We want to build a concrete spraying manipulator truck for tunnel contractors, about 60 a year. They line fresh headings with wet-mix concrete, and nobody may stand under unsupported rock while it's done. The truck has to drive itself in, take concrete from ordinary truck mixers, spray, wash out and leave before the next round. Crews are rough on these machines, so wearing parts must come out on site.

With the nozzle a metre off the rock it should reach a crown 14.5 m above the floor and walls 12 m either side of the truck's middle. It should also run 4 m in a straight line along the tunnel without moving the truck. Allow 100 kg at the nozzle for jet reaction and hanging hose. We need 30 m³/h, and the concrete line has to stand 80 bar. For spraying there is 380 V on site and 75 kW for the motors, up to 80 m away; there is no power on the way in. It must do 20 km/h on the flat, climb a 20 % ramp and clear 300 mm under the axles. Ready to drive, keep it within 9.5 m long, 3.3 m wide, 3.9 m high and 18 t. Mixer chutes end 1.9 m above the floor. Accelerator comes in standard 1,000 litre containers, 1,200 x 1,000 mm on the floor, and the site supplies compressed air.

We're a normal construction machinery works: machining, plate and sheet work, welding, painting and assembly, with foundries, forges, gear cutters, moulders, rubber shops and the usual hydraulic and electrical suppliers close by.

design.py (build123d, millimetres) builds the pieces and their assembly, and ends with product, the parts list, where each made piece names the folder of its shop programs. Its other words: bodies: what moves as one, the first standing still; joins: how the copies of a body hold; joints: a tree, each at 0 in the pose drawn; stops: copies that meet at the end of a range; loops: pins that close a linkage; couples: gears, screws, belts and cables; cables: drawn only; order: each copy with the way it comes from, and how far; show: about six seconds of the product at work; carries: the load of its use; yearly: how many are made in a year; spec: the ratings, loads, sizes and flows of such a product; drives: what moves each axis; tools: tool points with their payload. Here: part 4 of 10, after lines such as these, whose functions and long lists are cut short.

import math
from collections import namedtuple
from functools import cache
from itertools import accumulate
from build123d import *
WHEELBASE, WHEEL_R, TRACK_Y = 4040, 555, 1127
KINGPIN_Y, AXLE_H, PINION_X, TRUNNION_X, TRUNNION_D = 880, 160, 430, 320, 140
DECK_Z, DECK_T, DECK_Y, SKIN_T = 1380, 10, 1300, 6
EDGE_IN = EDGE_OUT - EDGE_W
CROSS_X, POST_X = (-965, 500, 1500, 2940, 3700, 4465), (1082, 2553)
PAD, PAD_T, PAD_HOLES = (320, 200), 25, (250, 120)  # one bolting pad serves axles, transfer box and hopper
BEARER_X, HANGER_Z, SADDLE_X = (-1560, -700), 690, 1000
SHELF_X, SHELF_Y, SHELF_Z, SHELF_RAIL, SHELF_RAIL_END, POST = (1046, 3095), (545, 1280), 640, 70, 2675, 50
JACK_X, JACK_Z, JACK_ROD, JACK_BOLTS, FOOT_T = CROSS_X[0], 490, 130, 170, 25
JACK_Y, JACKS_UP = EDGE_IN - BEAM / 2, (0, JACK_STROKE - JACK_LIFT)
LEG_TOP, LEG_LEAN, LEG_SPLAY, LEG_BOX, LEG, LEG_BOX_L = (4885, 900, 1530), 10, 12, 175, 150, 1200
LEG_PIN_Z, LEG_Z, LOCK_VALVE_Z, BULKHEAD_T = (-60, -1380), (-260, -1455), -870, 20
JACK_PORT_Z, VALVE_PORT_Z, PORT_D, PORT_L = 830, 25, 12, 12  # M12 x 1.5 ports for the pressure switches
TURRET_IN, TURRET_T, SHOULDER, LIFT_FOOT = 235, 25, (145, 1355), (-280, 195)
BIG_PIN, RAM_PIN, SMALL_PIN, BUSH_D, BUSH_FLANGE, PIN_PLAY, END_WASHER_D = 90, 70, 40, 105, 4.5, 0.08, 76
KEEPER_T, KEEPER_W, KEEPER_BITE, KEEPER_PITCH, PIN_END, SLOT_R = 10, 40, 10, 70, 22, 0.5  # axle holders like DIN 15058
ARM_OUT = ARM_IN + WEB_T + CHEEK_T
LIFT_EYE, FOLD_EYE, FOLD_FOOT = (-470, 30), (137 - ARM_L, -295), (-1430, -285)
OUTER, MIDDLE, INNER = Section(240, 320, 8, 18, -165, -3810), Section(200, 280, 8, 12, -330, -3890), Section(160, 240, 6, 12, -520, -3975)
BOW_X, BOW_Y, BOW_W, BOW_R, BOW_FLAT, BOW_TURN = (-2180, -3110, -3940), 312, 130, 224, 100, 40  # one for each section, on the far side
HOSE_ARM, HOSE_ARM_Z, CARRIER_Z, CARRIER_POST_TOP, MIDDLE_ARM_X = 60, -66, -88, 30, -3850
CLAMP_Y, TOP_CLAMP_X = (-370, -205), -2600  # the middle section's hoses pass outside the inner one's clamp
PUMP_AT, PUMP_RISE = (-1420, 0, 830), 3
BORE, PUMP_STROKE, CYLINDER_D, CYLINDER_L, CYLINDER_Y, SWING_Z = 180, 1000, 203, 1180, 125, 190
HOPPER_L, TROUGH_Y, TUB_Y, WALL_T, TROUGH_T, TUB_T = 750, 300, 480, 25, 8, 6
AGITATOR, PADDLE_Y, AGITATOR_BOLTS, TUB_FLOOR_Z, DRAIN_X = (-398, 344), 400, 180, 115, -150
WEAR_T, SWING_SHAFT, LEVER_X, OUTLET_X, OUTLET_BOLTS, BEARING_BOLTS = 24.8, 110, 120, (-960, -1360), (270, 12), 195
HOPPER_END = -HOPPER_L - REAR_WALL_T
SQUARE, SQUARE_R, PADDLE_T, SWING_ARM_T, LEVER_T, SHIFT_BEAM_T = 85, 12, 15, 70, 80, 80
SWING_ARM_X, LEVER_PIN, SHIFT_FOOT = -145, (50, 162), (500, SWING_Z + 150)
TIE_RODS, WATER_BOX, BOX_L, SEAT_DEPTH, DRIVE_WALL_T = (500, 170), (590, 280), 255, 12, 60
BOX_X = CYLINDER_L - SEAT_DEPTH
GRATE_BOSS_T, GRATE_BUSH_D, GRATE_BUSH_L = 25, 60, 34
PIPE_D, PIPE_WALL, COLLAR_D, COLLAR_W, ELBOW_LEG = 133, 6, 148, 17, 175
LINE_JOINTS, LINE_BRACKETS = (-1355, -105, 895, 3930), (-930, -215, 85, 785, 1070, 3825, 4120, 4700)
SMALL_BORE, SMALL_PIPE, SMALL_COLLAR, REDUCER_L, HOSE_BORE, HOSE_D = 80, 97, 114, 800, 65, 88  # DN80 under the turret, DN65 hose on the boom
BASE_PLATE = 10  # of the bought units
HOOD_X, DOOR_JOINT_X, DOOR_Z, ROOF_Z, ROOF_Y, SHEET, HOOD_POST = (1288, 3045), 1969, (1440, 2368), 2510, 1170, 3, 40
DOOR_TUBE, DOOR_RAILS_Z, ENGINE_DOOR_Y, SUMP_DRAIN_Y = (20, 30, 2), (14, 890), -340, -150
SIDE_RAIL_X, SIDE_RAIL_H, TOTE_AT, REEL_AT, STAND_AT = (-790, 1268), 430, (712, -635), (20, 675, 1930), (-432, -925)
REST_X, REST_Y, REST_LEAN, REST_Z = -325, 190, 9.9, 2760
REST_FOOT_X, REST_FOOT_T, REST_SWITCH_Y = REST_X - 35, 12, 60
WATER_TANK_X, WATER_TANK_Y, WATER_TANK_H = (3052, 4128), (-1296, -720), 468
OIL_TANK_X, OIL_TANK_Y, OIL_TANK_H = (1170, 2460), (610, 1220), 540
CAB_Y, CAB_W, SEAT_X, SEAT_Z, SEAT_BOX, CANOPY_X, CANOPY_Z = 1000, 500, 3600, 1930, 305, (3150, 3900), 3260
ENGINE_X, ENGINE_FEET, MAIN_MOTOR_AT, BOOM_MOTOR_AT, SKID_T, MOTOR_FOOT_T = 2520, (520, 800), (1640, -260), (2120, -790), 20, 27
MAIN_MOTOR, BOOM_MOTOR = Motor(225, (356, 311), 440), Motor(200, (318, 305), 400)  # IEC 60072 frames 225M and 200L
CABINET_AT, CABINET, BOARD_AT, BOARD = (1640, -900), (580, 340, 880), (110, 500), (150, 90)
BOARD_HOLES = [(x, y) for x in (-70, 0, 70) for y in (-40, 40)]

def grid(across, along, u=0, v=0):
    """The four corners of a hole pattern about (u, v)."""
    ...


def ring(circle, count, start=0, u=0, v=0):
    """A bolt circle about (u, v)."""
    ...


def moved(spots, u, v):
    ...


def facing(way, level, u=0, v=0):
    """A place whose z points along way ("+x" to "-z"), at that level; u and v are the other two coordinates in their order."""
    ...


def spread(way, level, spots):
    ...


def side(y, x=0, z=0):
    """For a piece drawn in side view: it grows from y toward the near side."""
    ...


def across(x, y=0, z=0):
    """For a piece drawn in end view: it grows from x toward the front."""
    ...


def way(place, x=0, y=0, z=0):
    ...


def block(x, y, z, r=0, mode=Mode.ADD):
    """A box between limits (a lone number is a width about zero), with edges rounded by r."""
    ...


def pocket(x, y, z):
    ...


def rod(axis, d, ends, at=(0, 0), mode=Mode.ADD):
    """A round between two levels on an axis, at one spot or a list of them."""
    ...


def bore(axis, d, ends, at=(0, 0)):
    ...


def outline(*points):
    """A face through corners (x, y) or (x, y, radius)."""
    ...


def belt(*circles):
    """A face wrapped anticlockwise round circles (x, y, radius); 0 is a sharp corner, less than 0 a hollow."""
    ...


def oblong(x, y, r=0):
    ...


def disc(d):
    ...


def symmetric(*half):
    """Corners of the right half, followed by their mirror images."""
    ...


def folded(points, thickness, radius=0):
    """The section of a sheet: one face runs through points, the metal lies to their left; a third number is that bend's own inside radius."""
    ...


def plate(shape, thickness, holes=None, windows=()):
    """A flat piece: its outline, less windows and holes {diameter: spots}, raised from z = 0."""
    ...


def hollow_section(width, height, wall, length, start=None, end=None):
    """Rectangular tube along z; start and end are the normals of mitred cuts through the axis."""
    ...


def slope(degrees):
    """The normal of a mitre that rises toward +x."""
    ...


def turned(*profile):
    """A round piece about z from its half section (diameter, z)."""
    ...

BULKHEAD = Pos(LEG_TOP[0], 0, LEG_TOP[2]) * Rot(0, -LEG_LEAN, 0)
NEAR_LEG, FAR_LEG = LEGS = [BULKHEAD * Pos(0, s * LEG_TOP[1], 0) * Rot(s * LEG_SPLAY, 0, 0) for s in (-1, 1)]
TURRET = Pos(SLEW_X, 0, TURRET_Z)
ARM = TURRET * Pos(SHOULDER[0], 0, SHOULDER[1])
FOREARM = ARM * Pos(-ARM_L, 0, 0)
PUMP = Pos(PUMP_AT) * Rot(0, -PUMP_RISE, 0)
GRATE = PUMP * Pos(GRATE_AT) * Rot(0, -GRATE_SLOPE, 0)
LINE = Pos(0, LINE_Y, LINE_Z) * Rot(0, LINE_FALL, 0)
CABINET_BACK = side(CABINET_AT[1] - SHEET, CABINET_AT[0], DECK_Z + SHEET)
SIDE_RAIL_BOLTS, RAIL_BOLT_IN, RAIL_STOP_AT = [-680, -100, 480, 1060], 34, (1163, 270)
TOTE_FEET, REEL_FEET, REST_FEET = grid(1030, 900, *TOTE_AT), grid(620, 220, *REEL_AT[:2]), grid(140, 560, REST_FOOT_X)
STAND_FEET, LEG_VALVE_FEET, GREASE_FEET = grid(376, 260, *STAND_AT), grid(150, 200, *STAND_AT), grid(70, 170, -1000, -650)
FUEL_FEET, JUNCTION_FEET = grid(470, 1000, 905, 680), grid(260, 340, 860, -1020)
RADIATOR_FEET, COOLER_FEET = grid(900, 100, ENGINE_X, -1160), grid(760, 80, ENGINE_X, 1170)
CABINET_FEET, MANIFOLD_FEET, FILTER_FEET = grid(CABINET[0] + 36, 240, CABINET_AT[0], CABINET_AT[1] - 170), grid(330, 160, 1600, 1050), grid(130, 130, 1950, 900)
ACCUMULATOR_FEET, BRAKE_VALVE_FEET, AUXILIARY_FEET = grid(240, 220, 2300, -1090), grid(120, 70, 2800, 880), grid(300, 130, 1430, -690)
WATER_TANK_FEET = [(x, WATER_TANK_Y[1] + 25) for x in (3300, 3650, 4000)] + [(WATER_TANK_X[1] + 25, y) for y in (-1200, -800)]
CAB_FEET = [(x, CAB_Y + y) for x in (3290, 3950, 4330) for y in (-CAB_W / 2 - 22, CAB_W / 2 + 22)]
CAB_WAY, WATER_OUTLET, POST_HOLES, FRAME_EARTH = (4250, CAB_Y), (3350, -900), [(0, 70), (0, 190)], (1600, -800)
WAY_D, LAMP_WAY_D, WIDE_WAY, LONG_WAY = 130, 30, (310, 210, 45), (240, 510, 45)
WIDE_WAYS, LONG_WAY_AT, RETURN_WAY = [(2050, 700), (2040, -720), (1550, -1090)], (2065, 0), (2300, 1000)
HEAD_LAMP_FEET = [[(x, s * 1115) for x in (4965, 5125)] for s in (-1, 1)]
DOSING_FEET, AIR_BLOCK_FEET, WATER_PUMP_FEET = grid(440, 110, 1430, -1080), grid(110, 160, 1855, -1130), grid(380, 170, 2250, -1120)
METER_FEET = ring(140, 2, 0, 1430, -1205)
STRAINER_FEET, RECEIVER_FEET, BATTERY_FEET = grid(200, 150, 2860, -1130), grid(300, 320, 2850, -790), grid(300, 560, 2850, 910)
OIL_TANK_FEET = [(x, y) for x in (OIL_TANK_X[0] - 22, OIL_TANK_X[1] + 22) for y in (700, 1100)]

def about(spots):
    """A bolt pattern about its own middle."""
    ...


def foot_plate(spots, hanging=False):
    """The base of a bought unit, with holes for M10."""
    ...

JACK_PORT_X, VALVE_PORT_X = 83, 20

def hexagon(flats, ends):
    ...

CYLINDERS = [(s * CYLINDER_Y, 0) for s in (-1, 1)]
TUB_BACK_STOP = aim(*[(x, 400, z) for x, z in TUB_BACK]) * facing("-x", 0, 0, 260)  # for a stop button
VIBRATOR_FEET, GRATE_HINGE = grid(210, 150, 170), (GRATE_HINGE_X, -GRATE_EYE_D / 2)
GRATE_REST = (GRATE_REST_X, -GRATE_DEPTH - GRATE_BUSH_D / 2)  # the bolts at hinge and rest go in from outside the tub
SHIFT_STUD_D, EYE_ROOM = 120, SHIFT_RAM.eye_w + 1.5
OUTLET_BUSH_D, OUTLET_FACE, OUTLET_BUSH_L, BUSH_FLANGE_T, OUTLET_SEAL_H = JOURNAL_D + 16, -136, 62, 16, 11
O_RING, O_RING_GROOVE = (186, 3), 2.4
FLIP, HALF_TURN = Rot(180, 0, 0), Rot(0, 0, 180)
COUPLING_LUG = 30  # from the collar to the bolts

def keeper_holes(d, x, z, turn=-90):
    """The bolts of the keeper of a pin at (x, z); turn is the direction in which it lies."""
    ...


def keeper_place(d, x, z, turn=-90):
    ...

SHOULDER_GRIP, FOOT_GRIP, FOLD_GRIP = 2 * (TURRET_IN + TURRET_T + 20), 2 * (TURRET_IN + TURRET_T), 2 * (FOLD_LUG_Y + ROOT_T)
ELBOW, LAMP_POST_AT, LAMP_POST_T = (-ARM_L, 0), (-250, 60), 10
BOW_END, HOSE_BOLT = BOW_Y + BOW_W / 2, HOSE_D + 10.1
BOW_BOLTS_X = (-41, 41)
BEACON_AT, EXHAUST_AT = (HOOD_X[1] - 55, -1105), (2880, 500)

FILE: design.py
TOTE, TOTE_H, PALLET_H = (1000, 1200), 1175, 130


def make_tote_cage():
    half_x, half_y = TOTE[0] / 2 - 10, TOTE[1] / 2 - 10
    with BuildPart() as cage:
        block(TOTE[0], TOTE[1], (PALLET_H - 25, PALLET_H))
        for y in (-450, 0, 450):
            block(TOTE[0] - 20, (y - 50, y + 50), (0, PALLET_H))
        for x, y in about(TOTE_FEET):
            block((x - math.copysign(40, x), x + math.copysign(14, x)), (y - 30, y + 30), (0, BASE_PLATE))
        bore("z", 13, 22, about(TOTE_FEET))
        for z in (330, 540, 730, 935, TOTE_H - 10):
            extrude(Pos(0, 0, z - 9) * (oblong(*TOTE, 70) - oblong(TOTE[0] - 36, TOTE[1] - 36, 52)), 18)
        uprights = [(x, s * half_y) for x in (-350, -182, 182, 350) for s in (-1, 1)] + [(s * half_x, y) for y in (-450, -225, 0, 225, 450) for s in (-1, 1)]
        with Locations(*[(x, y, (PALLET_H + TOTE_H - 10) / 2) for x, y in uprights]):
            Box(14, 14, TOTE_H - 10 - PALLET_H)
        block((-350, 170), (-TOTE[1] / 2 - 3, -TOTE[1] / 2 + 2), (570, 930))  # label plate
    return cage.part


def make_tote_bottle():
    with BuildPart() as bottle:
        block(TOTE[0] - 38, TOTE[1] - 38, (PALLET_H, TOTE_H - 30), r=70)
        block(TOTE[0] - 46, TOTE[1] - 46, (PALLET_H + 4, TOTE_H - 34), r=66, mode=Mode.SUBTRACT)
        rod("z", 190, (TOTE_H - 33, TOTE_H))
        bore("z", 20, (TOTE_H - 40, TOTE_H))
    return bottle.part


def make_rest_foot():
    return plate(oblong(200, 610, 15), REST_FOOT_T, {11: about(REST_FEET)})


REST_L = (REST_Z - DECK_Z - REST_FOOT_T) / math.cos(math.radians(REST_LEAN))
REST_TOP_X = REST_X + REST_L * math.sin(math.radians(REST_LEAN))


def make_rest_post():
    return hollow_section(110, 80, 5, REST_L, slope(REST_LEAN), slope(REST_LEAN))


def make_rest_saddle():
    return plate(oblong(180, 2 * REST_Y + 80, 8), 15, {18: [(0, REST_SWITCH_Y)]})


def make_rest_ear():
    return plate(outline((-108, 114, 8), (-108, -75), (-66, -180), (34, -180), (94, -75), (94, 114, 8)), 15)


def make_rest_pad():
    return plate(oblong(160, 300, 15), 20, {30: [(0, REST_SWITCH_Y)]})


REEL_RISE = REEL_AT[2] - DECK_Z


def make_reel_stand():
    with BuildPart() as stand:
        foot_plate(REEL_FEET)
        for s in (-1, 1):
            block(600, (s * 120, s * 320), (0, BASE_PLATE))
            extrude(Plane.XZ.offset(s * 300 - 10) * belt((0, REEL_RISE, 80), (-260, 5, 0), (260, 5, 0)), 20)
        rod("y", 200, (310, 480), (0, REEL_RISE))  # slip rings and motor
        bore("y", 70.1, 640, (0, REEL_RISE))
    return stand.part


def make_reel_drum():
    half = [(0, 315), (70, 315), (70, 289), (200, 289), (240, 262), (960, 262), (975, 280), (1020, 280), (1020, 250), (500, 250)]
    return turned(*half, *[(d, -z) for d, z in reversed(half)])


def make_reel_cable():
    turns = [(d, z + step) for z in range(-240, 193, 48) for d, step in ((880, 0), (920, 14), (920, 34))]
    return turned((500, -240), *turns, (880, 240), (500, 240))


STAND, STAND_STOP_Z = (335, 350, 828), 770


def make_valve_stand_half():
    x = STAND[0] / 2
    with BuildPart() as half:
        extrude(Plane.XZ * folded([(x + 40, SHEET), (x, SHEET), (x, STAND[2]), (0, STAND[2])], SHEET, 4), STAND[1] / 2, both=True)
        bore("z", 11, 10, about(STAND_FEET)[2:])
        bore("x", 11, (0, x + 1), (0, STAND_STOP_Z))  # takes the stop button on the side toward the hopper
    return half.part


def make_valve_stand_face():
    return plate(outline(*symmetric((STAND[0] / 2, 0), (STAND[0] / 2, STAND[2], 7))), SHEET, windows=[oblong((-125, 40), (520, 620), 8)])


def make_outrigger_valve():
    with BuildPart() as valve:
        foot_plate(LEG_VALVE_FEET)
        block(90, 60, (0, 450))
        block(240, (-60, 90), (450, 640), r=6)
        rod("y", 14, (-150, -60), [(x, 570) for x in range(-106, 23, 32)])
    return valve.part


def make_grease_pump():
    with BuildPart() as pump:
        foot_plate(GREASE_FEET)
        block(70, 130, (0, 200), r=6)
        rod("z", 120, (170, 400))
        rod("z", 132, (400, 425))
        rod("z", 14, (190, 440), [(x, -58) for x in (-62, 62)])
        block(140, (-66, -40), (170, 200))
    return pump.part


def make_fuel_tank():
    with BuildPart() as tank:
        foot_plate(FUEL_FEET)
        block(560, 920, (8, 420), r=40)
        block(554, 914, (14, 417), r=37, mode=Mode.SUBTRACT)
        rod("z", 90, (418, 470), (0, 320))
        bore("z", 12, (400, 470), (0, 320))
    return tank.part


# ---------------------------------------------------------------- Tanks
WATER_FILLER, OIL_FILLER = (-300, 180), (-330, 200)
# Main pump, boom pump and travel pump draw on one side of the baffle, and the oil returns on the other
OIL_PORTS, BAFFLE_L = [(140, -215), (485, 85), (320, -215)], 950
SIDE_PORT = (-165, -150, 190)  # the mouth of the boom pump's tube, which leaves through the side, under the oil's level
TANK_HEAD_T, TANK_HATCH_D, TANK_HATCH_Z, TANK_DRAIN, SIGHT_GLASS = 12, 280, 250, (0, 20), (-225, 440)
TANK_HATCH_BOLTS, TANK_GASKET = ring(TANK_HATCH_D + 40, 8, 22.5), 1.7  # the gasket is squeezed from 2
DIP_D, SPIGOT_D, DIP_FOOT = 60, 26, 60


def tank_shell(x, y, height, holes):
    half = (y[1] - y[0]) / 2
    with BuildPart() as shell:
        extrude(Plane.YZ * folded([(half, 0), (half, height), (-half, height), (-half, 0)], SHEET, 12), (x[1] - x[0]) / 2, both=True)
        for d, spots in holes.items():
            bore("z", d, (height - 10, height + 10), spots)
    return shell.part


def tank_end(y, height, holes, thickness=SHEET):
    half = (y[1] - y[0]) / 2 - SHEET
    return plate(outline(*symmetric((half, 0), (half, height - SHEET, 12))), thickness, holes)


def make_water_tank_shell():
    return tank_shell(WATER_TANK_X, WATER_TANK_Y, WATER_TANK_H, {80: [WATER_FILLER]})


def make_water_tank_end():
    return tank_end(WATER_TANK_Y, WATER_TANK_H, {})


def make_water_tank_floor():
    return plate(oblong((WATER_TANK_X[0], WATER_TANK_X[1] + 45), (-DECK_Y, WATER_TANK_Y[1] + 45), 3), SHEET, {11: WATER_TANK_FEET, SPIGOT_D + 0.2: [WATER_OUTLET]})


def make_filler_cap():
    return turned((0, -16), (76, -16), (81, -SHEET - 0.1), (79.8, -SHEET - 0.1), (79.8, 0), (105, 0), (105, 22, 6), (0, 22))


def make_oil_tank_shell():
    with BuildPart() as shell:
        add(tank_shell(OIL_TANK_X, OIL_TANK_Y, OIL_TANK_H, {80: [OIL_FILLER], DIP_D + 0.2: OIL_PORTS}))
        bore("y", DIP_D + 0.2, (-OIL_TANK_H, 0), (SIDE_PORT[0], SIDE_PORT[2]))
    return shell.part


def tank_tube(d, length):
    return plate(disc(d), length, {d - 6: [(0, 0)]})


def make_dip_tube():
    return tank_tube(DIP_D, OIL_TANK_H + 25 - DIP_FOOT)


def make_water_spigot():
    return tank_tube(SPIGOT_D, 50)


def make_oil_tank_end():
    return tank_end(OIL_TANK_Y, OIL_TANK_H, {})


def make_oil_tank_head():
    # The rear end, thick enough for the threads of cleaning cover, drain and sight glass
    return tank_end(OIL_TANK_Y, OIL_TANK_H, {TANK_HATCH_D: [(0, TANK_HATCH_Z)], 10: moved(TANK_HATCH_BOLTS, 0, TANK_HATCH_Z), 16: [TANK_DRAIN], 20: [SIGHT_GLASS]}, TANK_HEAD_T)


def make_oil_tank_baffle():
    return plate(oblong((-BAFFLE_L, 0), (0, OIL_TANK_H - 60)), SHEET)


def make_cleaning_cover():
    return plate(disc(TANK_HATCH_D + 76), SKIN_T, {11: TANK_HATCH_BOLTS})


def make_cleaning_cover_gasket():
    return plate(disc(TANK_HATCH_D + 76), 2, {TANK_HATCH_D: [(0, 0)], 11: TANK_HATCH_BOLTS})


def make_sight_glass():
    with BuildPart() as glass:
        rod("z", 20, (-10, 0))
        hexagon(27, (0, 8))
    return glass.part


def make_oil_tank_floor():
    return plate(oblong((OIL_TANK_X[0] - 40, OIL_TANK_X[1] + 40), (OIL_TANK_Y[0] - 8, OIL_TANK_Y[1] + 8), 8), SHEET, {11: OIL_TANK_FEET})


# ---------------------------------------------------------------- Driver's station
CAB_POST, CONSOLE = 60, [(4400, 0), (4400, 675), (4262, 1005), (3890, 836), (3990, 560), (3990, 0)]
CAB_FLOOR_Z, CONSOLE_W = DECK_Z + SHEET, 160  # the driver's knees pass on either side of the console
FOOTBOARD_X, FOOTBOARD_H, FOOTBOARD_W = (3920, 4400), 330, CAB_W / 2 - CONSOLE_W / 2 - SHEET
CAB_POSTS_Y = [CAB_Y + s * (CAB_W - CAB_POST) / 2 for s in (-1, 1)]
SEAT_BOLTS, HORN_BOLT, COLUMN_BOLTS = grid(300, 360, SEAT_X, CAB_Y), (CAB_Y + 150, SEAT_Z - 120), grid(100, 150)
COLUMN_T, PEDAL_X, DESK_STOP = 12, 4270, 215
PEDALS = [Pos(PEDAL_X, CAB_Y + s * (CAB_W - FOOTBOARD_W) / 2, CAB_FLOOR_Z + FOOTBOARD_H) * Rot(0, 0, 90) for s in (-1, 1)]
POST_FOOT_X, POST_FOOT_Z, POST_LEAN = 4245, CAB_FLOOR_Z + 900, 24
DESK_SLOPE = math.degrees(math.atan2(CONSOLE[2][1] - CONSOLE[3][1], CONSOLE[2][0] - CONSOLE[3][0]))
STEERING_COLUMN = Pos(CONSOLE[3][0], CAB_Y, CAB_FLOOR_Z + CONSOLE[3][1]) * Rot(0, -DESK_SLOPE, 0) * Pos(135, 0, 0)


def make_cab_floor():
    return plate(oblong((CANOPY_X[0], CONSOLE[0][0] + 10), (CAB_Y - CAB_W / 2 - 40, CAB_Y + CAB_W / 2 + 40), 10), SHEET, {11: CAB_FEET, WAY_D: [CAB_WAY]})


def make_seat_box():
    height = SEAT_Z - CAB_FLOOR_Z
    with BuildPart() as box:
        extrude(Plane.XZ * folded([(SEAT_BOX, 0), (SEAT_BOX, height), (-SEAT_BOX, height), (-SEAT_BOX, 0)], SKIN_T, 9), CAB_W / 2 - 20, both=True)
        bore("z", 13.5, (height - 10, height), about(SEAT_BOLTS))
        bore("x", 11, (-SEAT_BOX, 0), (HORN_BOLT[0] - CAB_Y, HORN_BOLT[1] - CAB_FLOOR_Z))
    return box.part


def make_seat():
    with BuildPart() as seat:
        foot_plate(SEAT_BOLTS)
        bore("z", 13.5, (0, BASE_PLATE), about(SEAT_BOLTS))
        block(260, 300, (0, 110))
        extrude(Plane.XZ.offset(-235) * outline((-230, 100, 20), (255, 100, 30), (240, 190, 50), (-20, 260, 80), (-230, 230, 20)), 470)
        extrude(Plane.XZ.offset(-225) * outline((-200, 225), (-30, 225), (50, 480, 150), (10, 680, 100), (-70, 760), (-80, 930, 50), (-235, 930, 50), (-220, 700)), 450)
        for y in (-265, 225):
            extrude(Plane.XZ.offset(y) * outline((-60, 730, 15), (-10, 660, 15), (255, 915, 15), (215, 965, 15)), 40)
    return seat.part


def make_console_side():
    return plate(outline(*CONSOLE), SHEET, {64: [(4200, 800)], 80: [(PEDAL_X + 60, FOOTBOARD_H + 110)]})  # the pedals' leads pass the lower hole


def make_console_front():
    with BuildPart() as console:
        add(plate(folded(CONSOLE[:4], SHEET, 4), CONSOLE_W))
        with Locations(side(CAB_Y + CONSOLE_W / 2, 0, CAB_FLOOR_Z).inverse() * STEERING_COLUMN * Pos(DESK_STOP, 0, 0)):
            Cylinder(5.5, 20, mode=Mode.SUBTRACT)  # for the stop button's bolt
    return console.part


def make_footboard():
    # Puts the pedals 400 under the cushion
    back, front = FOOTBOARD_X
    return plate(folded([(front, 0), (front, FOOTBOARD_H), (back, FOOTBOARD_H), (back, 0)], SKIN_T, 9), FOOTBOARD_W)


def make_dash_bar():
    # Stands out from the console's side and carries a front post, above the driver's shins
    return hollow_section(CAB_POST, CAB_POST, 4, FOOTBOARD_W - CAB_POST)


def make_column_plate():
    return plate(oblong(150, 200, 10), COLUMN_T, {10: COLUMN_BOLTS})


def make_steering_unit():
    with BuildPart() as unit:
        foot_plate(COLUMN_BOLTS)
        rod("z", 76, (0, 90))
        bore("z", 24.1, (30, 90))
        bore("z", 34, (30, 50))
    return unit.part


DASH = STEERING_COLUMN * Pos(80, 175, 0) * Rot(0, 0, 90)  # beside the column


def make_dash_panel():
    with BuildPart() as panel:
        foot_plate(COLUMN_BOLTS)
        block(130, 120, (0, 40), r=4)
        block((-55, 15), (-52, -8), (40, 43))  # display
        rod("z", 30, (40, 56), (42, -30))  # parking brake
        rod("z", 22, (40, 46), [(-48, 30), (48, 30)])  # key switch and horn
        block((-50, -46), (20, 40), (46, 62))
        for x in (-22, 0, 22):
            block((x - 8, x + 8), (14, 46), (40, 47))  # gear, lamps and beacon
    return panel.part


def make_steering_wheel():
    with BuildPart() as wheel:
        add(turned((272, -14, 12), (328, -14, 12), (328, 14, 12), (272, 14, 12)))
        add(turned((0, -129.8), (33.8, -129.8), (33.8, -110.2), (24, -110.2), (24, -55), (70, -55), (70, -10), (0, -10)))
        for turn in (0, 120, 240):
            extrude(Rot(0, 0, turn) * Rot(90, 0, 0) * outline((20, -38), (150, -7), (150, 7), (20, -22)), 12, both=True)
        rod("z", 20, (0, 60), (-150, 0))  # spinner knob
    return wheel.part


def pedal(height):
    """On a footboard, with its tread rising toward -y."""
    with BuildPart() as unit:
        foot_plate(COLUMN_BOLTS)
        block(70, 110, (0, height), r=4)
        extrude(Plane.YZ * outline((55, 20), (30, 20), (-55, 130, 4), (-45, 140, 4)), 34, both=True)
    return unit.part


def make_travel_pedal():
    return pedal(50)


def make_brake_pedal():
    return pedal(70)


def make_front_cab_post():
    return hollow_section(CAB_POST, CAB_POST, 4, (CANOPY_Z - POST_FOOT_Z) / math.cos(math.radians(POST_LEAN)), end=slope(-POST_LEAN))


def make_rear_cab_post():
    return hollow_section(CAB_POST, CAB_POST, 4, CANOPY_Z - CAB_FLOOR_Z)


def make_canopy():
    y = CAB_W / 2 + 40
    return plate(folded([(y, -50), (y, SKIN_T), (-y, SKIN_T), (-y, -50)], SKIN_T, 9), CANOPY_X[1] - CANOPY_X[0])


def make_head_lamp():
    with BuildPart() as lamp:
        foot_plate(HEAD_LAMP_FEET[0])
        block(50, 30, (0, 50))
        add(across(0, 0, 108) * turned((0, -70), (100, -60, 30), (150, 20), (150, 60, 20), (0, 68)))
    return lamp.part


def make_emergency_stop():
    with BuildPart() as station:
        block(68, 68, (0, 53))
        rod("z", 29.5, (53, 73))
        rod("z", 40, (73, 92))
        bore("z", 10, (0, 20))
    return station.part


def make_signal_horn():
    with BuildPart() as horn:
        add(turned((10, 0), (50, 0), (50, 18), (120, 24), (120, 50, 12), (0, 58), (0, 20), (10, 20)))
    return horn.part


# ---------------------------------------------------------------- Power packs: bought units
CRANK_Z, FLYWHEEL_Y, ENGINE_Y, PUMP_BOLTS = 300, 590, -350, 230
ENGINE_FOOT_Z, MOUNT_H = (30, 50), 76


def engine_mount():
    # A steel cup is bolted on the skid; the engine's foot floats round it between two rubber cushions, under the cup's rim
    low, high = ENGINE_FOOT_Z
    cushion = lambda start, end: [(76, start), (86, (start + end) / 2, 12), (76, end)]
    return turned((17.5, 0), (60, 0), (84, 8), *cushion(8, low), *cushion(high, MOUNT_H - 6), (84, MOUNT_H - 6), (84, MOUNT_H), (38, MOUNT_H), (38, MOTOR_FOOT_T), (17.5, MOTOR_FOOT_T))


def make_diesel_engine():
    mount = engine_mount()
    with BuildPart() as engine:
        block(300, 820, (20, 200), r=25)  # sump
        block(400, 940, (180, 620), r=20)
        block(260, 900, (620, 800), r=30)
        rod("y", 520, (440, FLYWHEEL_Y), (0, CRANK_Z))
        for x, y in grid(*ENGINE_FEET):
            block((x - 55, x + 55), (y - 50, y + 50), ENGINE_FOOT_Z)
            block((math.copysign(130, x), x - math.copysign(48, x)), (y - 40, y + 40), (ENGINE_FOOT_Z[0], 260))
        bore("z", 48, ENGINE_FOOT_Z, grid(*ENGINE_FEET))
        with Locations(*grid(*ENGINE_FEET)):
            add(mount)
        rod("y", 190, (-540, -460), (0, CRANK_Z))
        rod("y", 110, (-680, -460), (0, 520))
        for k in range(7):
            add(Solid.make_box(230, 6, 110, Plane((45, -3, -55))).moved(Pos(0, -650, 520) * Rot(0, 360 * k / 7, 0) * Rot(25, 0, 0)))
        rod("y", 150, (-420, -200), (-260, 480))  # alternator
        rod("y", 110, (150, 440), (-245, 330))  # starter
        rod("y", 240, (-250, 120), (200, 865))  # air filter
        rod("z", 95, (330, 500), [(240, -130), (240, -20)])  # oil and fuel filters
        rod("z", 14, (200, 560), (202, 80))  # dipstick
        rod("z", 30, (6, 20), (0, SUMP_DRAIN_Y - ENGINE_Y))  # drain plug, over a hole in the deck
        rod("y", 170, (-60, 150), (250, 640))  # turbocharger
        rod("y", 220, (140, EXHAUST_AT[1] - ENGINE_Y + 70), (EXHAUST_AT[0] - ENGINE_X, 790))
        for d, mode in ((90, Mode.ADD), (84, Mode.SUBTRACT)):
            rod("z", d, (790, ROOF_Z + 40 - DECK_Z - SKID_T), (EXHAUST_AT[0] - ENGINE_X, EXHAUST_AT[1] - ENGINE_Y), mode)  # exhaust, through the roof
        bore("y", 152.4, (FLYWHEEL_Y - 15, FLYWHEEL_Y), (0, CRANK_Z))  # SAE D pilot
        bore("y", 16, (FLYWHEEL_Y - 30, FLYWHEEL_Y), ring(PUMP_BOLTS, 4, 45, 0, CRANK_Z))
    return engine.part


def oil_pump(size, stages):
    """A bought pump on an SAE D flange at z = 0; stages: (width, length) of its sections."""
    with BuildPart() as pump:
        rod("z", 152.3, (-12, 0))
        block(200, 200, (0, 20))
        rod("z", 170, (20, 100))
        start = 100
        for width, length in stages:
            block(width, size, (start - 10, start + length), r=14)
            rod("x", 56, width + 50, (0, start + length / 2))
            start += length
        block(70, (0, size / 2 + 45), (100, 190), r=5)
        bore("z", 17.5, (0, 20), ring(PUMP_BOLTS, 4, 45))
    return pump.part


def make_travel_pump():
    return oil_pump(210, [(230, 260), (130, 130)])


def make_main_pump():
    return oil_pump(220, [(220, 290)])


def make_boom_pump():
    return oil_pump(150, [(150, 130), (130, 100)])

def electric_motor(height, feet, length):
    """An IEC foot motor along y with a bell housing, whose face lies at y = length."""
    with BuildPart() as motor:
        rod("y", 2 * height - 50, (-length + 120, 230), (0, height))
        rod("y", 2 * height - 14, (-length, -length + 170), (0, height))
        for k in range(24):
            if not 14 < k < 22:
                add(Solid.make_box(26, 440, 6, Plane((height - 32, -230, -3))).moved(Pos(0, 0, height) * Rot(0, -15 * k, 0)))
        rod("y", 290, (230, length), (0, height))
        block(190, (-60, 150), (2 * height - 40, 2 * height + 70), r=10)
        for s in (-1, 1):
            block((s * (feet[0] / 2 - 75), s * (feet[0] / 2 + 35)), feet[1] + 80, (0, MOTOR_FOOT_T))
            block((s * (feet[0] / 2 - 75), s * (feet[0] / 2 - 30)), feet[1] + 40, (0, 120))
        bore("z", 17.5, (0, MOTOR_FOOT_T), grid(*feet))
        bore("y", 152.4, (length - 15, length), (0, height))
        bore("y", 16, (length - 30, length), ring(PUMP_BOLTS, 4, 45, 0, height))
    return motor.part


def make_main_motor():
    return electric_motor(*MAIN_MOTOR)


def make_boom_motor():
    return electric_motor(*BOOM_MOTOR)


def cooler(feet, width, height, depth):
    with BuildPart() as core:
        foot_plate(feet)
        block(width, depth, (0, height), r=5)
        pocket(width - 120, 2 * depth, (0, 5))  # it stands on a foot at each end
        for s in (-1, 1):
            with Locations(*[(0, s * depth / 2, z) for z in range(110, height - 70, 50)]):
                Box(width - 100, 20, 22, mode=Mode.SUBTRACT)
    return core.part


def make_radiator():
    return cooler(RADIATOR_FEET, 850, 960, 130)


def make_oil_cooler():
    return cooler(COOLER_FEET, 710, 900, 110)


def make_pump_manifold():
    with BuildPart() as manifold:
        foot_plate(MANIFOLD_FEET)
        block(290, 190, (0, 220), r=4)
        for x in (-90, 0, 90):
            block((x - 25, x + 25), 80, (220, 285), r=3)
            rod("y", 44, 230, (x, 252))
        block((140, 185), 110, (130, 230), r=4)  # terminal box
        rod("y", 30, (95, 150), [(x, 110) for x in (-80, 0, 80)])
        rod("y", 56, (-125, -95), [(x, 90) for x in (-80, 80)])
    return manifold.part


def make_auxiliary_valve_block():
    # Takes oil from the mains or the diesel pump through check valves, and meters it to the dosing and wash pumps
    with BuildPart() as valves:
        foot_plate(AUXILIARY_FEET, hanging=True)
        block(260, 130, (0, -150), r=4)
        rod("z", 40, (-220, -150), [(x, 0) for x in (-90, -30, 30, 90)])  # coils
    return valves.part


def make_brake_valve():
    # Without current it vents the parking brake, which its springs then set
    with BuildPart() as valve:
        foot_plate(BRAKE_VALVE_FEET)
        block(80, 70, (0, 80), r=4)
        rod("z", 36, (80, 140))
    return valve.part


def make_return_filter():
    with BuildPart() as housing:
        foot_plate(FILTER_FEET)
        add(turned((0, 0), (130, 0), (130, 60), (160, 80), (160, 380), (185, 380), (185, 420, 10), (0, 430)))
        rod("x", 60, 210, (0, 330))
    return housing.part


def make_accumulator():
    with BuildPart() as vessel:
        rod("x", 220, 560, (0, -235))
        fillet(vessel.edges().filter_by(GeomType.CIRCLE), 90)
        rod("x", 60, (-340, 0), (0, -235))
        foot_plate(ACCUMULATOR_FEET, hanging=True)
        block(180, 120, (0, -160))
    return vessel.part


def make_junction_box():
    with BuildPart() as box:
        foot_plate(JUNCTION_FEET, hanging=True)
        block(336, 290, (-5, -400), r=10)
    return box.part


def make_remote_locker():
    with BuildPart() as locker:
        block((-205, -20), (-55, 110), (-75, 266), r=5)
        block((-26, 0), (-20, 20), (40, 220))
        for _, z in POST_HOLES:
            pocket((-80, -BASE_PLATE), (-60, 20), (z - 18, z + 18))
        bore("x", 11, (-BASE_PLATE, 0), POST_HOLES)
    return locker.part


def make_dosing_pump():
    with BuildPart() as pump:
        foot_plate(DOSING_FEET)
        block(300, 90, (0, 200))
        rod("y", 420, 130, (0, 270))
        rod("y", 150, (0, 170), (0, 270))
        rod("y", 18, (-74, 0), ring(370, 10, 18, 0, 270))
    return pump.part


def make_dosing_valve():
    with BuildPart() as valve:
        foot_plate(METER_FEET)
        block(60, 30, (0, 100))
        rod("x", 50, 480, (0, 120))
        rod("y", 100, (-45, 30), (0, 135))
        rod("z", 56, (90, 170), [(x, 0) for x in (-220, 220)])
    return valve.part


GAUGE_AT = (35, 270)


def make_air_regulator():
    with BuildPart() as regulator:
        foot_plate(AIR_BLOCK_FEET)
        block(150, 120, (0, 330), r=8)
        block(125, 100, (320, 432), r=8)
        rod("y", 40, (-90, 0), [(-45, 90), (-45, 150)])
        rod("y", 30, (-72, -60), GAUGE_AT)
        rod("y", 70, (-100, -72), GAUGE_AT)
    return regulator.part


def make_water_pump():
    with BuildPart() as pump:
        foot_plate(WATER_PUMP_FEET)
        extrude(Plane.XZ.offset(20) * belt((-205, 290, 52), (-150, 60, 40), (180, 45, 28), (20, 150, -30)), 45)
        block(300, 50, (0, 60))
        rod("y", 190, (-22, 60), (70, 190))
        block((20, 120), (-22, 50), (0, 150))
    return pump.part


def make_water_strainer():
    with BuildPart() as strainer:
        foot_plate(STRAINER_FEET)
        block(120, 50, (0, 50))
        rod("x", 95, (-160, 215), (0, 85))
        rod("x", 112, (-110, -70), (0, 85))
        rod("x", 36, (-250, -160), (0, 85))
    return strainer.part


def make_air_receiver():
    with BuildPart() as receiver:
        rod("z", 360, (20, 600))
        fillet(receiver.edges().filter_by(GeomType.CIRCLE), 80)
        rod("z", 240, (0, 60))
        rod("y", 50, (0, -215), (0, 400))
        foot_plate(RECEIVER_FEET)
    return receiver.part


def make_battery_box():
    with BuildPart() as box:
        foot_plate(BATTERY_FEET)
        block(440, 520, (5, 330), r=12)
        block(455, 530, (290, 345), r=10)
    return box.part


# ---------------------------------------------------------------- Control cabinet behind the plain door
# Place on the back wall, and width, height and depth of each unit
Unit = namedtuple("Unit", "at size")
BREAKER, CONTACTOR, POWER_SUPPLY = Unit([(-170, 740)], (105, 165, 90)), Unit([(-20, 740), (130, 740)], (90, 130, 130)), Unit([(-190, 500)], (85, 125, 125))
CONTROLLER, SAFETY_RELAY, RECEIVER = Unit([(-120, 290)], (230, 110, 75)), Unit([(-70, 500)], (45, 100, 115)), Unit([(160, 290)], (160, 130, 60))
BRANCH_BREAKER, RELAYS = Unit([(215, 740)], (45, 90, 75)), Unit([(45, 290)], (65, 100, 80))
UNITS = [BREAKER, CONTACTOR, POWER_SUPPLY, CONTROLLER, SAFETY_RELAY, RECEIVER, BRANCH_BREAKER, RELAYS]
UNIT_SCREWS = [(x, z + s * (unit.size[1] / 2 + 9)) for unit in UNITS for x, z in unit.at for s in (-1, 1)]
BOARD_SCREWS, BOARD_T, SPACER_L = moved(BOARD_HOLES, *BOARD_AT), 1.6, 10


CABINET_LIP, CABINET_WAYS, CABINET_EARTH = 30, [(-150, 100), (150, 100)], (0, 60)
COVER_GASKET = 2  # its foam is squeezed from 3
# Cable diameters and their places in the entry seals
ROUND_ENTRY = {24: [(0, 0)], 8: ring(90, 9)}
FLOOR_ENTRY = {36: [(-105, 45)], 16: [(-40, 65)], 10: [(20, 65), (80, 65)], 8: [(x, y) for y in (10, -30, -70) for x in range(-60, 121, 30)]}
COVER_SCREWS = [(s * (CABINET[0] / 2 - 20), CABINET[2] * f) for s in (-1, 1) for f in (0.1, 0.5, 0.9)]


def make_cabinet_cover():
    return plate(oblong(CABINET[0] - 10, (0, CABINET[2]), 5), SHEET, {6: COVER_SCREWS})


def make_cabinet_shell():
    width, depth, height = CABINET
    with BuildPart() as shell:
        extrude(folded(symmetric((width / 2 - CABINET_LIP, -depth), (width / 2, -depth), (width / 2, 0)), SHEET, 4), height)
        bore("y", 6, (-depth, 10 - depth), COVER_SCREWS)
        bore("y", 6, 10, UNIT_SCREWS)
        bore("y", 3, 10, BOARD_SCREWS)
        bore("y", WAY_D, 10, CABINET_WAYS)
        bore("y", 11, 10, CABINET_EARTH)
    return shell.part


def make_mounting_plate():
    # Welded behind the back wall, to give the screws their thread
    return plate(oblong(480, (190, 855), 8), SKIN_T, {5: UNIT_SCREWS, 6: BOARD_SCREWS})


def cover_frame_of(thickness, hole):
    window = oblong(CABINET[0] - 2 * CABINET_LIP, (CABINET_LIP, CABINET[2] - CABINET_LIP), 5)
    return plate(oblong(CABINET[0] - 10, (-SHEET, CABINET[2] + SHEET), 5), thickness, {hole: COVER_SCREWS}, [window])


def make_cover_frame():
    # Welded all round on shell, top and floor: the face for the gasket, and the threads for the cover's screws
    return cover_frame_of(SKIN_T, 5)


def make_cabinet_gasket():
    return cover_frame_of(3, 6)


def entry_seal(hole, cables):
    with BuildPart() as seal:
        extrude(hole(8), 3)
        extrude(hole(0.2), -SHEET - 2)
        for d, spots in cables.items():
            bore("z", d + 0.5, 20, spots)
    return seal.part


def make_round_entry_seal():
    return entry_seal(lambda grow: disc(WAY_D + 2 * grow), ROUND_ENTRY)


def make_floor_entry_seal():
    length, width, radius = WIDE_WAY
    return entry_seal(lambda grow: oblong(length + 2 * grow, width + 2 * grow, radius + grow), FLOOR_ENTRY)


def make_earth_lug():
    with BuildPart() as lug:
        add(plate(belt((0, 0, 11), (0, 30, 6)), 2, {10.5: [(0, 0)]}))
        rod("y", 11, (20, 42), (0, 6.5))
    return lug.part


def make_cabinet_top():
    return plate(oblong(CABINET[0], (-CABINET[1], 0), 7), SHEET)


def make_cabinet_floor():
    return plate(oblong(CABINET[0] + 66, (-CABINET[1], 10), 8), SHEET, {11: moved(CABINET_FEET, -CABINET_AT[0], -CABINET_AT[1])}, [Pos(WIDE_WAYS[2][0] - CABINET_AT[0], WIDE_WAYS[2][1] - CABINET_AT[1]) * oblong(*WIDE_WAY)])


def panel_unit(unit):
    width, height, depth = unit.size
    with BuildPart() as case:
        block(min(width, 40), height + 36, (0, 5))
        block(width, height, (0, 0.7 * depth))
        block(width - 4, 0.55 * height, (0, depth), r=2)
        bore("z", 5.5, (0, 5), [(0, s * (height / 2 + 9)) for s in (-1, 1)])
    return case.part


def make_main_breaker():
    return panel_unit(BREAKER)


def make_motor_starter():
    return panel_unit(CONTACTOR)


def make_power_supply():
    return panel_unit(POWER_SUPPLY)


def make_controller():
    return panel_unit(CONTROLLER)


def make_safety_relay():
    return panel_unit(SAFETY_RELAY)


def make_radio_receiver():
    return panel_unit(RECEIVER)


def make_branch_breaker():
    return panel_unit(BRANCH_BREAKER)


def make_relay_block():
    return panel_unit(RELAYS)


def make_valve_driver_board():
    return plate(oblong(*BOARD, 3), BOARD_T, {3.2: BOARD_HOLES})


def make_board_spacer():
    return plate(disc(6), SPACER_L, {3.2: [(0, 0)]})


# ---------------------------------------------------------------- Standard parts
HEXAGONS = {10: (16, 6.4), 12: (18, 7.5), 16: (24, 10), 20: (30, 12.5), 24: (36, 15)}  # ISO 4017: across flats, height


@cache
def make_bolt(d, length):
    with BuildPart() as bolt:
        rod("z", d, (-length, 0))
        hexagon(HEXAGONS[d][0], (0, HEXAGONS[d][1]))
    return bolt.part


def make_pan_screw(d, length):
    head, height = {3: (5.6, 2.4), 5: (9.5, 3.7)}[d]
    return turned((0, -length), (d, -length), (d, 0), (head, 0), (head, height, height / 2), (0, height))


def make_nut(d):
    flats, height = {10: (16, 8.4), 12: (18, 10.8), 24: (36, 21.5)}[d]
    with BuildPart() as nut:
        hexagon(flats, (0, height))
        bore("z", d, (0, height))
    return nut.part


def make_dowel(d, length):
    return turned((0, 0), (0.8 * d, 0), (d, 0.1 * d), (d, length - 0.1 * d), (0.8 * d, length), (0, length))


def make_o_ring(bore_d, cord):
    with BuildPart() as seal:
        Torus((bore_d + cord) / 2, cord / 2)
    return seal.part


def make_threaded_rod(d, length):
    return turned((0, -length), (d, -length), (d, 0), (0, 0))


# ---------------------------------------------------------------- Places of the pieces
def paired(x, y, z):
    """Near and far."""
    return [Pos(x, s * y, z) for s in (-1, 1)]


def outward(y, x=0, z=0):
    """Near and far, both facing away from the middle."""
    return [facing("-y", -y, x, z), facing("+y", y, x, z)]


def within(frames, places):
    """Every place in every frame."""
    return [frame * place for frame in (frames if isinstance(frames, list) else [frames]) for place in (places if isinstance(places, list) else [places])]


def bolts_down(spots, level=DECK_Z, through=BASE_PLATE):
    return spread("+z", level + through, spots)


Pivot = namedtuple("Pivot", "pin keeper bolts")


def pivot(frame, d, grip, at, turn):
    """A pin whose keeper lies on the near side."""
    return Pivot(frame * side(grip / 2, *at) * Rot(0, 0, turn + 90), frame * side(-grip / 2) * keeper_place(d, *at, turn), within(frame, spread("-y", -grip / 2 - KEEPER_T, keeper_holes(d, *at, turn))))


SHOULDER_PIVOT, LIFT_FOOT_PIVOT = pivot(TURRET, BIG_PIN, SHOULDER_GRIP, SHOULDER, -90), pivot(TURRET, RAM_PIN, FOOT_GRIP, LIFT_FOOT, 0)
ELBOW_PIVOT, LIFT_EYE_PIVOT = pivot(ARM, BIG_PIN, 2 * ARM_OUT, ELBOW, 90), pivot(ARM, RAM_PIN, 2 * ARM_OUT, LIFT_EYE, -90)
FOLD_EYE_PIVOT, FOLD_FOOT_PIVOT = pivot(ARM, RAM_PIN, 2 * ARM_OUT, FOLD_EYE, 90), pivot(FOREARM, RAM_PIN, FOLD_GRIP, FOLD_FOOT, 90)

JACKS, TRUNNIONS_X, HOPPER_PAD_X = paired(JACK_X, JACK_Y, 0), [WHEELBASE + s * TRUNNION_X for s in (-1, 1)], BEARER_X[0] + PAD[0] / 2
JACK_FEET = [jack * Pos(0, 0, up) for jack, up in zip(JACKS, JACKS_UP)]
LEG_HINGE, PUMP_AXIS = way(BULKHEAD, x=1), way(PUMP, x=1)
POSTS_Y = [s * y for s in (-1, 1) for y in (EDGE_IN - POST / 2, SHELF_Y[0] + POST / 2)]
PIPE_CLAMPS = [LINE * Pos(x, 0, 0) for x in LINE_BRACKETS]
SADDLE_Z = PUMP_AT[2] + (SADDLE_X + 5 - PUMP_AT[0]) * math.tan(math.radians(PUMP_RISE))
AGITATOR_AXIS, AGITATOR_FACE = PUMP * Pos(AGITATOR[0], 0, AGITATOR[1]), TUB_Y + TUB_T + 20
PADDLE_HUBS = within(AGITATOR_AXIS, paired(0, PADDLE_Y, 0))
BOX_LID = PUMP * Pos(BOX_X + WALL_T + BOX_L / 2, 0, WATER_BOX[1] / 2)
STROKES = [PUMP * Pos(drawn, y, 0) for drawn, (y, _) in zip((0, PUMP_STROKE), CYLINDERS)]
SHIFT_STUDS, LEVER_PINS = [(s * SHIFT_FOOT[0], SHIFT_FOOT[1]) for s in (-1, 1)], [(s * LEVER_PIN[0], LEVER_PIN[1]) for s in (-1, 1)]
O_RING_SEATS = [("-x", O_RING_GROOVE / 2), ("+x", CYLINDER_L - O_RING_GROOVE / 2)]
SHIFT_END = LEVER_X + LEVER_T + EYE_ROOM
COUPLING_HALVES = [Pos(), HALF_TURN]
COUPLING_BOLTS, SMALL_COUPLING_BOLTS = [within(COUPLING_HALVES, facing("+x", 20, collar / 2 + COUPLING_LUG)) for collar in (COLLAR_D, SMALL_COLLAR)]
ENGINE, MAIN_PACK = Pos(ENGINE_X, ENGINE_Y, DECK_Z + SKID_T), Pos(*MAIN_MOTOR_AT, DECK_Z + SKID_T)
BOOM_PACK = Pos(*BOOM_MOTOR_AT, SHELF_Z + SKID_T) * Rot(0, 0, 90)
TRAVEL_PUMP, MAIN_PUMP, BOOM_PUMP = [pack * facing("+y", y, 0, z) for pack, y, z in ((ENGINE, FLYWHEEL_Y, CRANK_Z), (MAIN_PACK, MAIN_MOTOR[2], MAIN_MOTOR[0]), (BOOM_PACK, BOOM_MOTOR[2], BOOM_MOTOR[0]))]
PUMP_SCREWS = spread("+z", 20, ring(PUMP_BOLTS, 4, 45))
OIL_TANK, WATER_TANK = Pos(sum(OIL_TANK_X) / 2, sum(OIL_TANK_Y) / 2, SHELF_Z + SHEET), Pos(sum(WATER_TANK_X) / 2, sum(WATER_TANK_Y) / 2, DECK_Z + SHEET)
LOCKER = Pos(POST_X[0] - POST / 2, POSTS_Y[0], SHELF_Z)
REEL = side(REEL_AT[1], REEL_AT[0], REEL_AT[2])
RAIL_STOP = facing("+y", DECK_Y, SIDE_RAIL_X[0] + RAIL_STOP_AT[0], DECK_Z + RAIL_STOP_AT[1])
DESK_STOP_AT, HORN_AT = STEERING_COLUMN * Pos(DESK_STOP, 0, 0), facing("-x", SEAT_X - SEAT_BOX, *HORN_BOLT)
STAND_STOP_AT, HOPPER_STOP_AT = facing("-x", STAND_AT[0] - STAND[0] / 2, STAND_AT[1], DECK_Z + STAND_STOP_Z), PUMP * TUB_BACK_STOP * Pos(0, 0, TUB_T)
OUTLET, TANK_HEAD = PUMP * facing("-x", HOPPER_END, 0, SWING_Z), facing("-x", OIL_TANK_X[0], sum(OIL_TANK_Y) / 2, SHELF_Z + SHEET)
OUTLET_BUSH = OUTLET * Pos(0, 0, OUTLET_FACE)
ROUND_ENTRIES, FLOOR_ENTRY_AT = within(CABINET_BACK, spread("-z", -SHEET, CABINET_WAYS)), Pos(*WIDE_WAYS[2], DECK_Z + SHEET)


SEAL_HOUSING = AGITATOR_AXIS * facing("+y", TUB_Y + TUB_T)
GRATE_SEATS = [GRATE * place for at in (GRATE_HINGE, GRATE_REST) for place in outward(TUB_Y - GRATE_BOSS_T, *at)]
LOCK_VALVES = [leg * across(LEG_BOX / 2, 0, LOCK_VALVE_Z) * turn for leg, turn in zip(LEGS, (Pos(), HALF_TURN))]
PRESSURE_PORTS = within(JACKS, across(JACK_PORT_X, 0, JACK_Z + JACK_PORT_Z)) + within(LOCK_VALVES, across(VALVE_PORT_X, 0, VALVE_PORT_Z))
REST_SWITCH = facing("-z", REST_Z, REST_TOP_X, REST_SWITCH_Y)

# Hose holders of the outer, the middle and the inner section
BOWS = [FOREARM * Pos(x, BOW_Y, z + HOSE_ARM / 2 + SKIN_T) for x, z in zip(BOW_X, (HOSE_ARM_Z, CARRIER_Z, HOSE_ARM_Z))]
BOW_BOLTS = [within(bow, [Pos(x, 0, HOSE_D / 2) for x in BOW_BOLTS_X]) for bow in BOWS]
BOW_NUTS = spread("+z", -HOSE_D / 2, ring(HOSE_BOLT, 2, 90)) + spread("-z", -HOSE_D / 2 - SKIN_T, ring(HOSE_BOLT, 2, 90))  # over and under the bow, so as not to crush the hose
CLAMP_ARMS = [FOREARM * side(-section.width / 2, x, HOSE_ARM_Z) for x, section in ((MIDDLE_ARM_X, MIDDLE), (BOW_X[2], INNER))]
HOSE_CLAMPS = [FOREARM * Pos(TOP_CLAMP_X, 0, OUTER.height / 2), *[FOREARM * facing("-z", HOSE_ARM_Z - HOSE_ARM / 2, x, y) for x, y in zip((MIDDLE_ARM_X, BOW_X[2]), CLAMP_Y)]]


Door = namedtuple("Door", "name place hinges latch pins lugs screws axis frame")
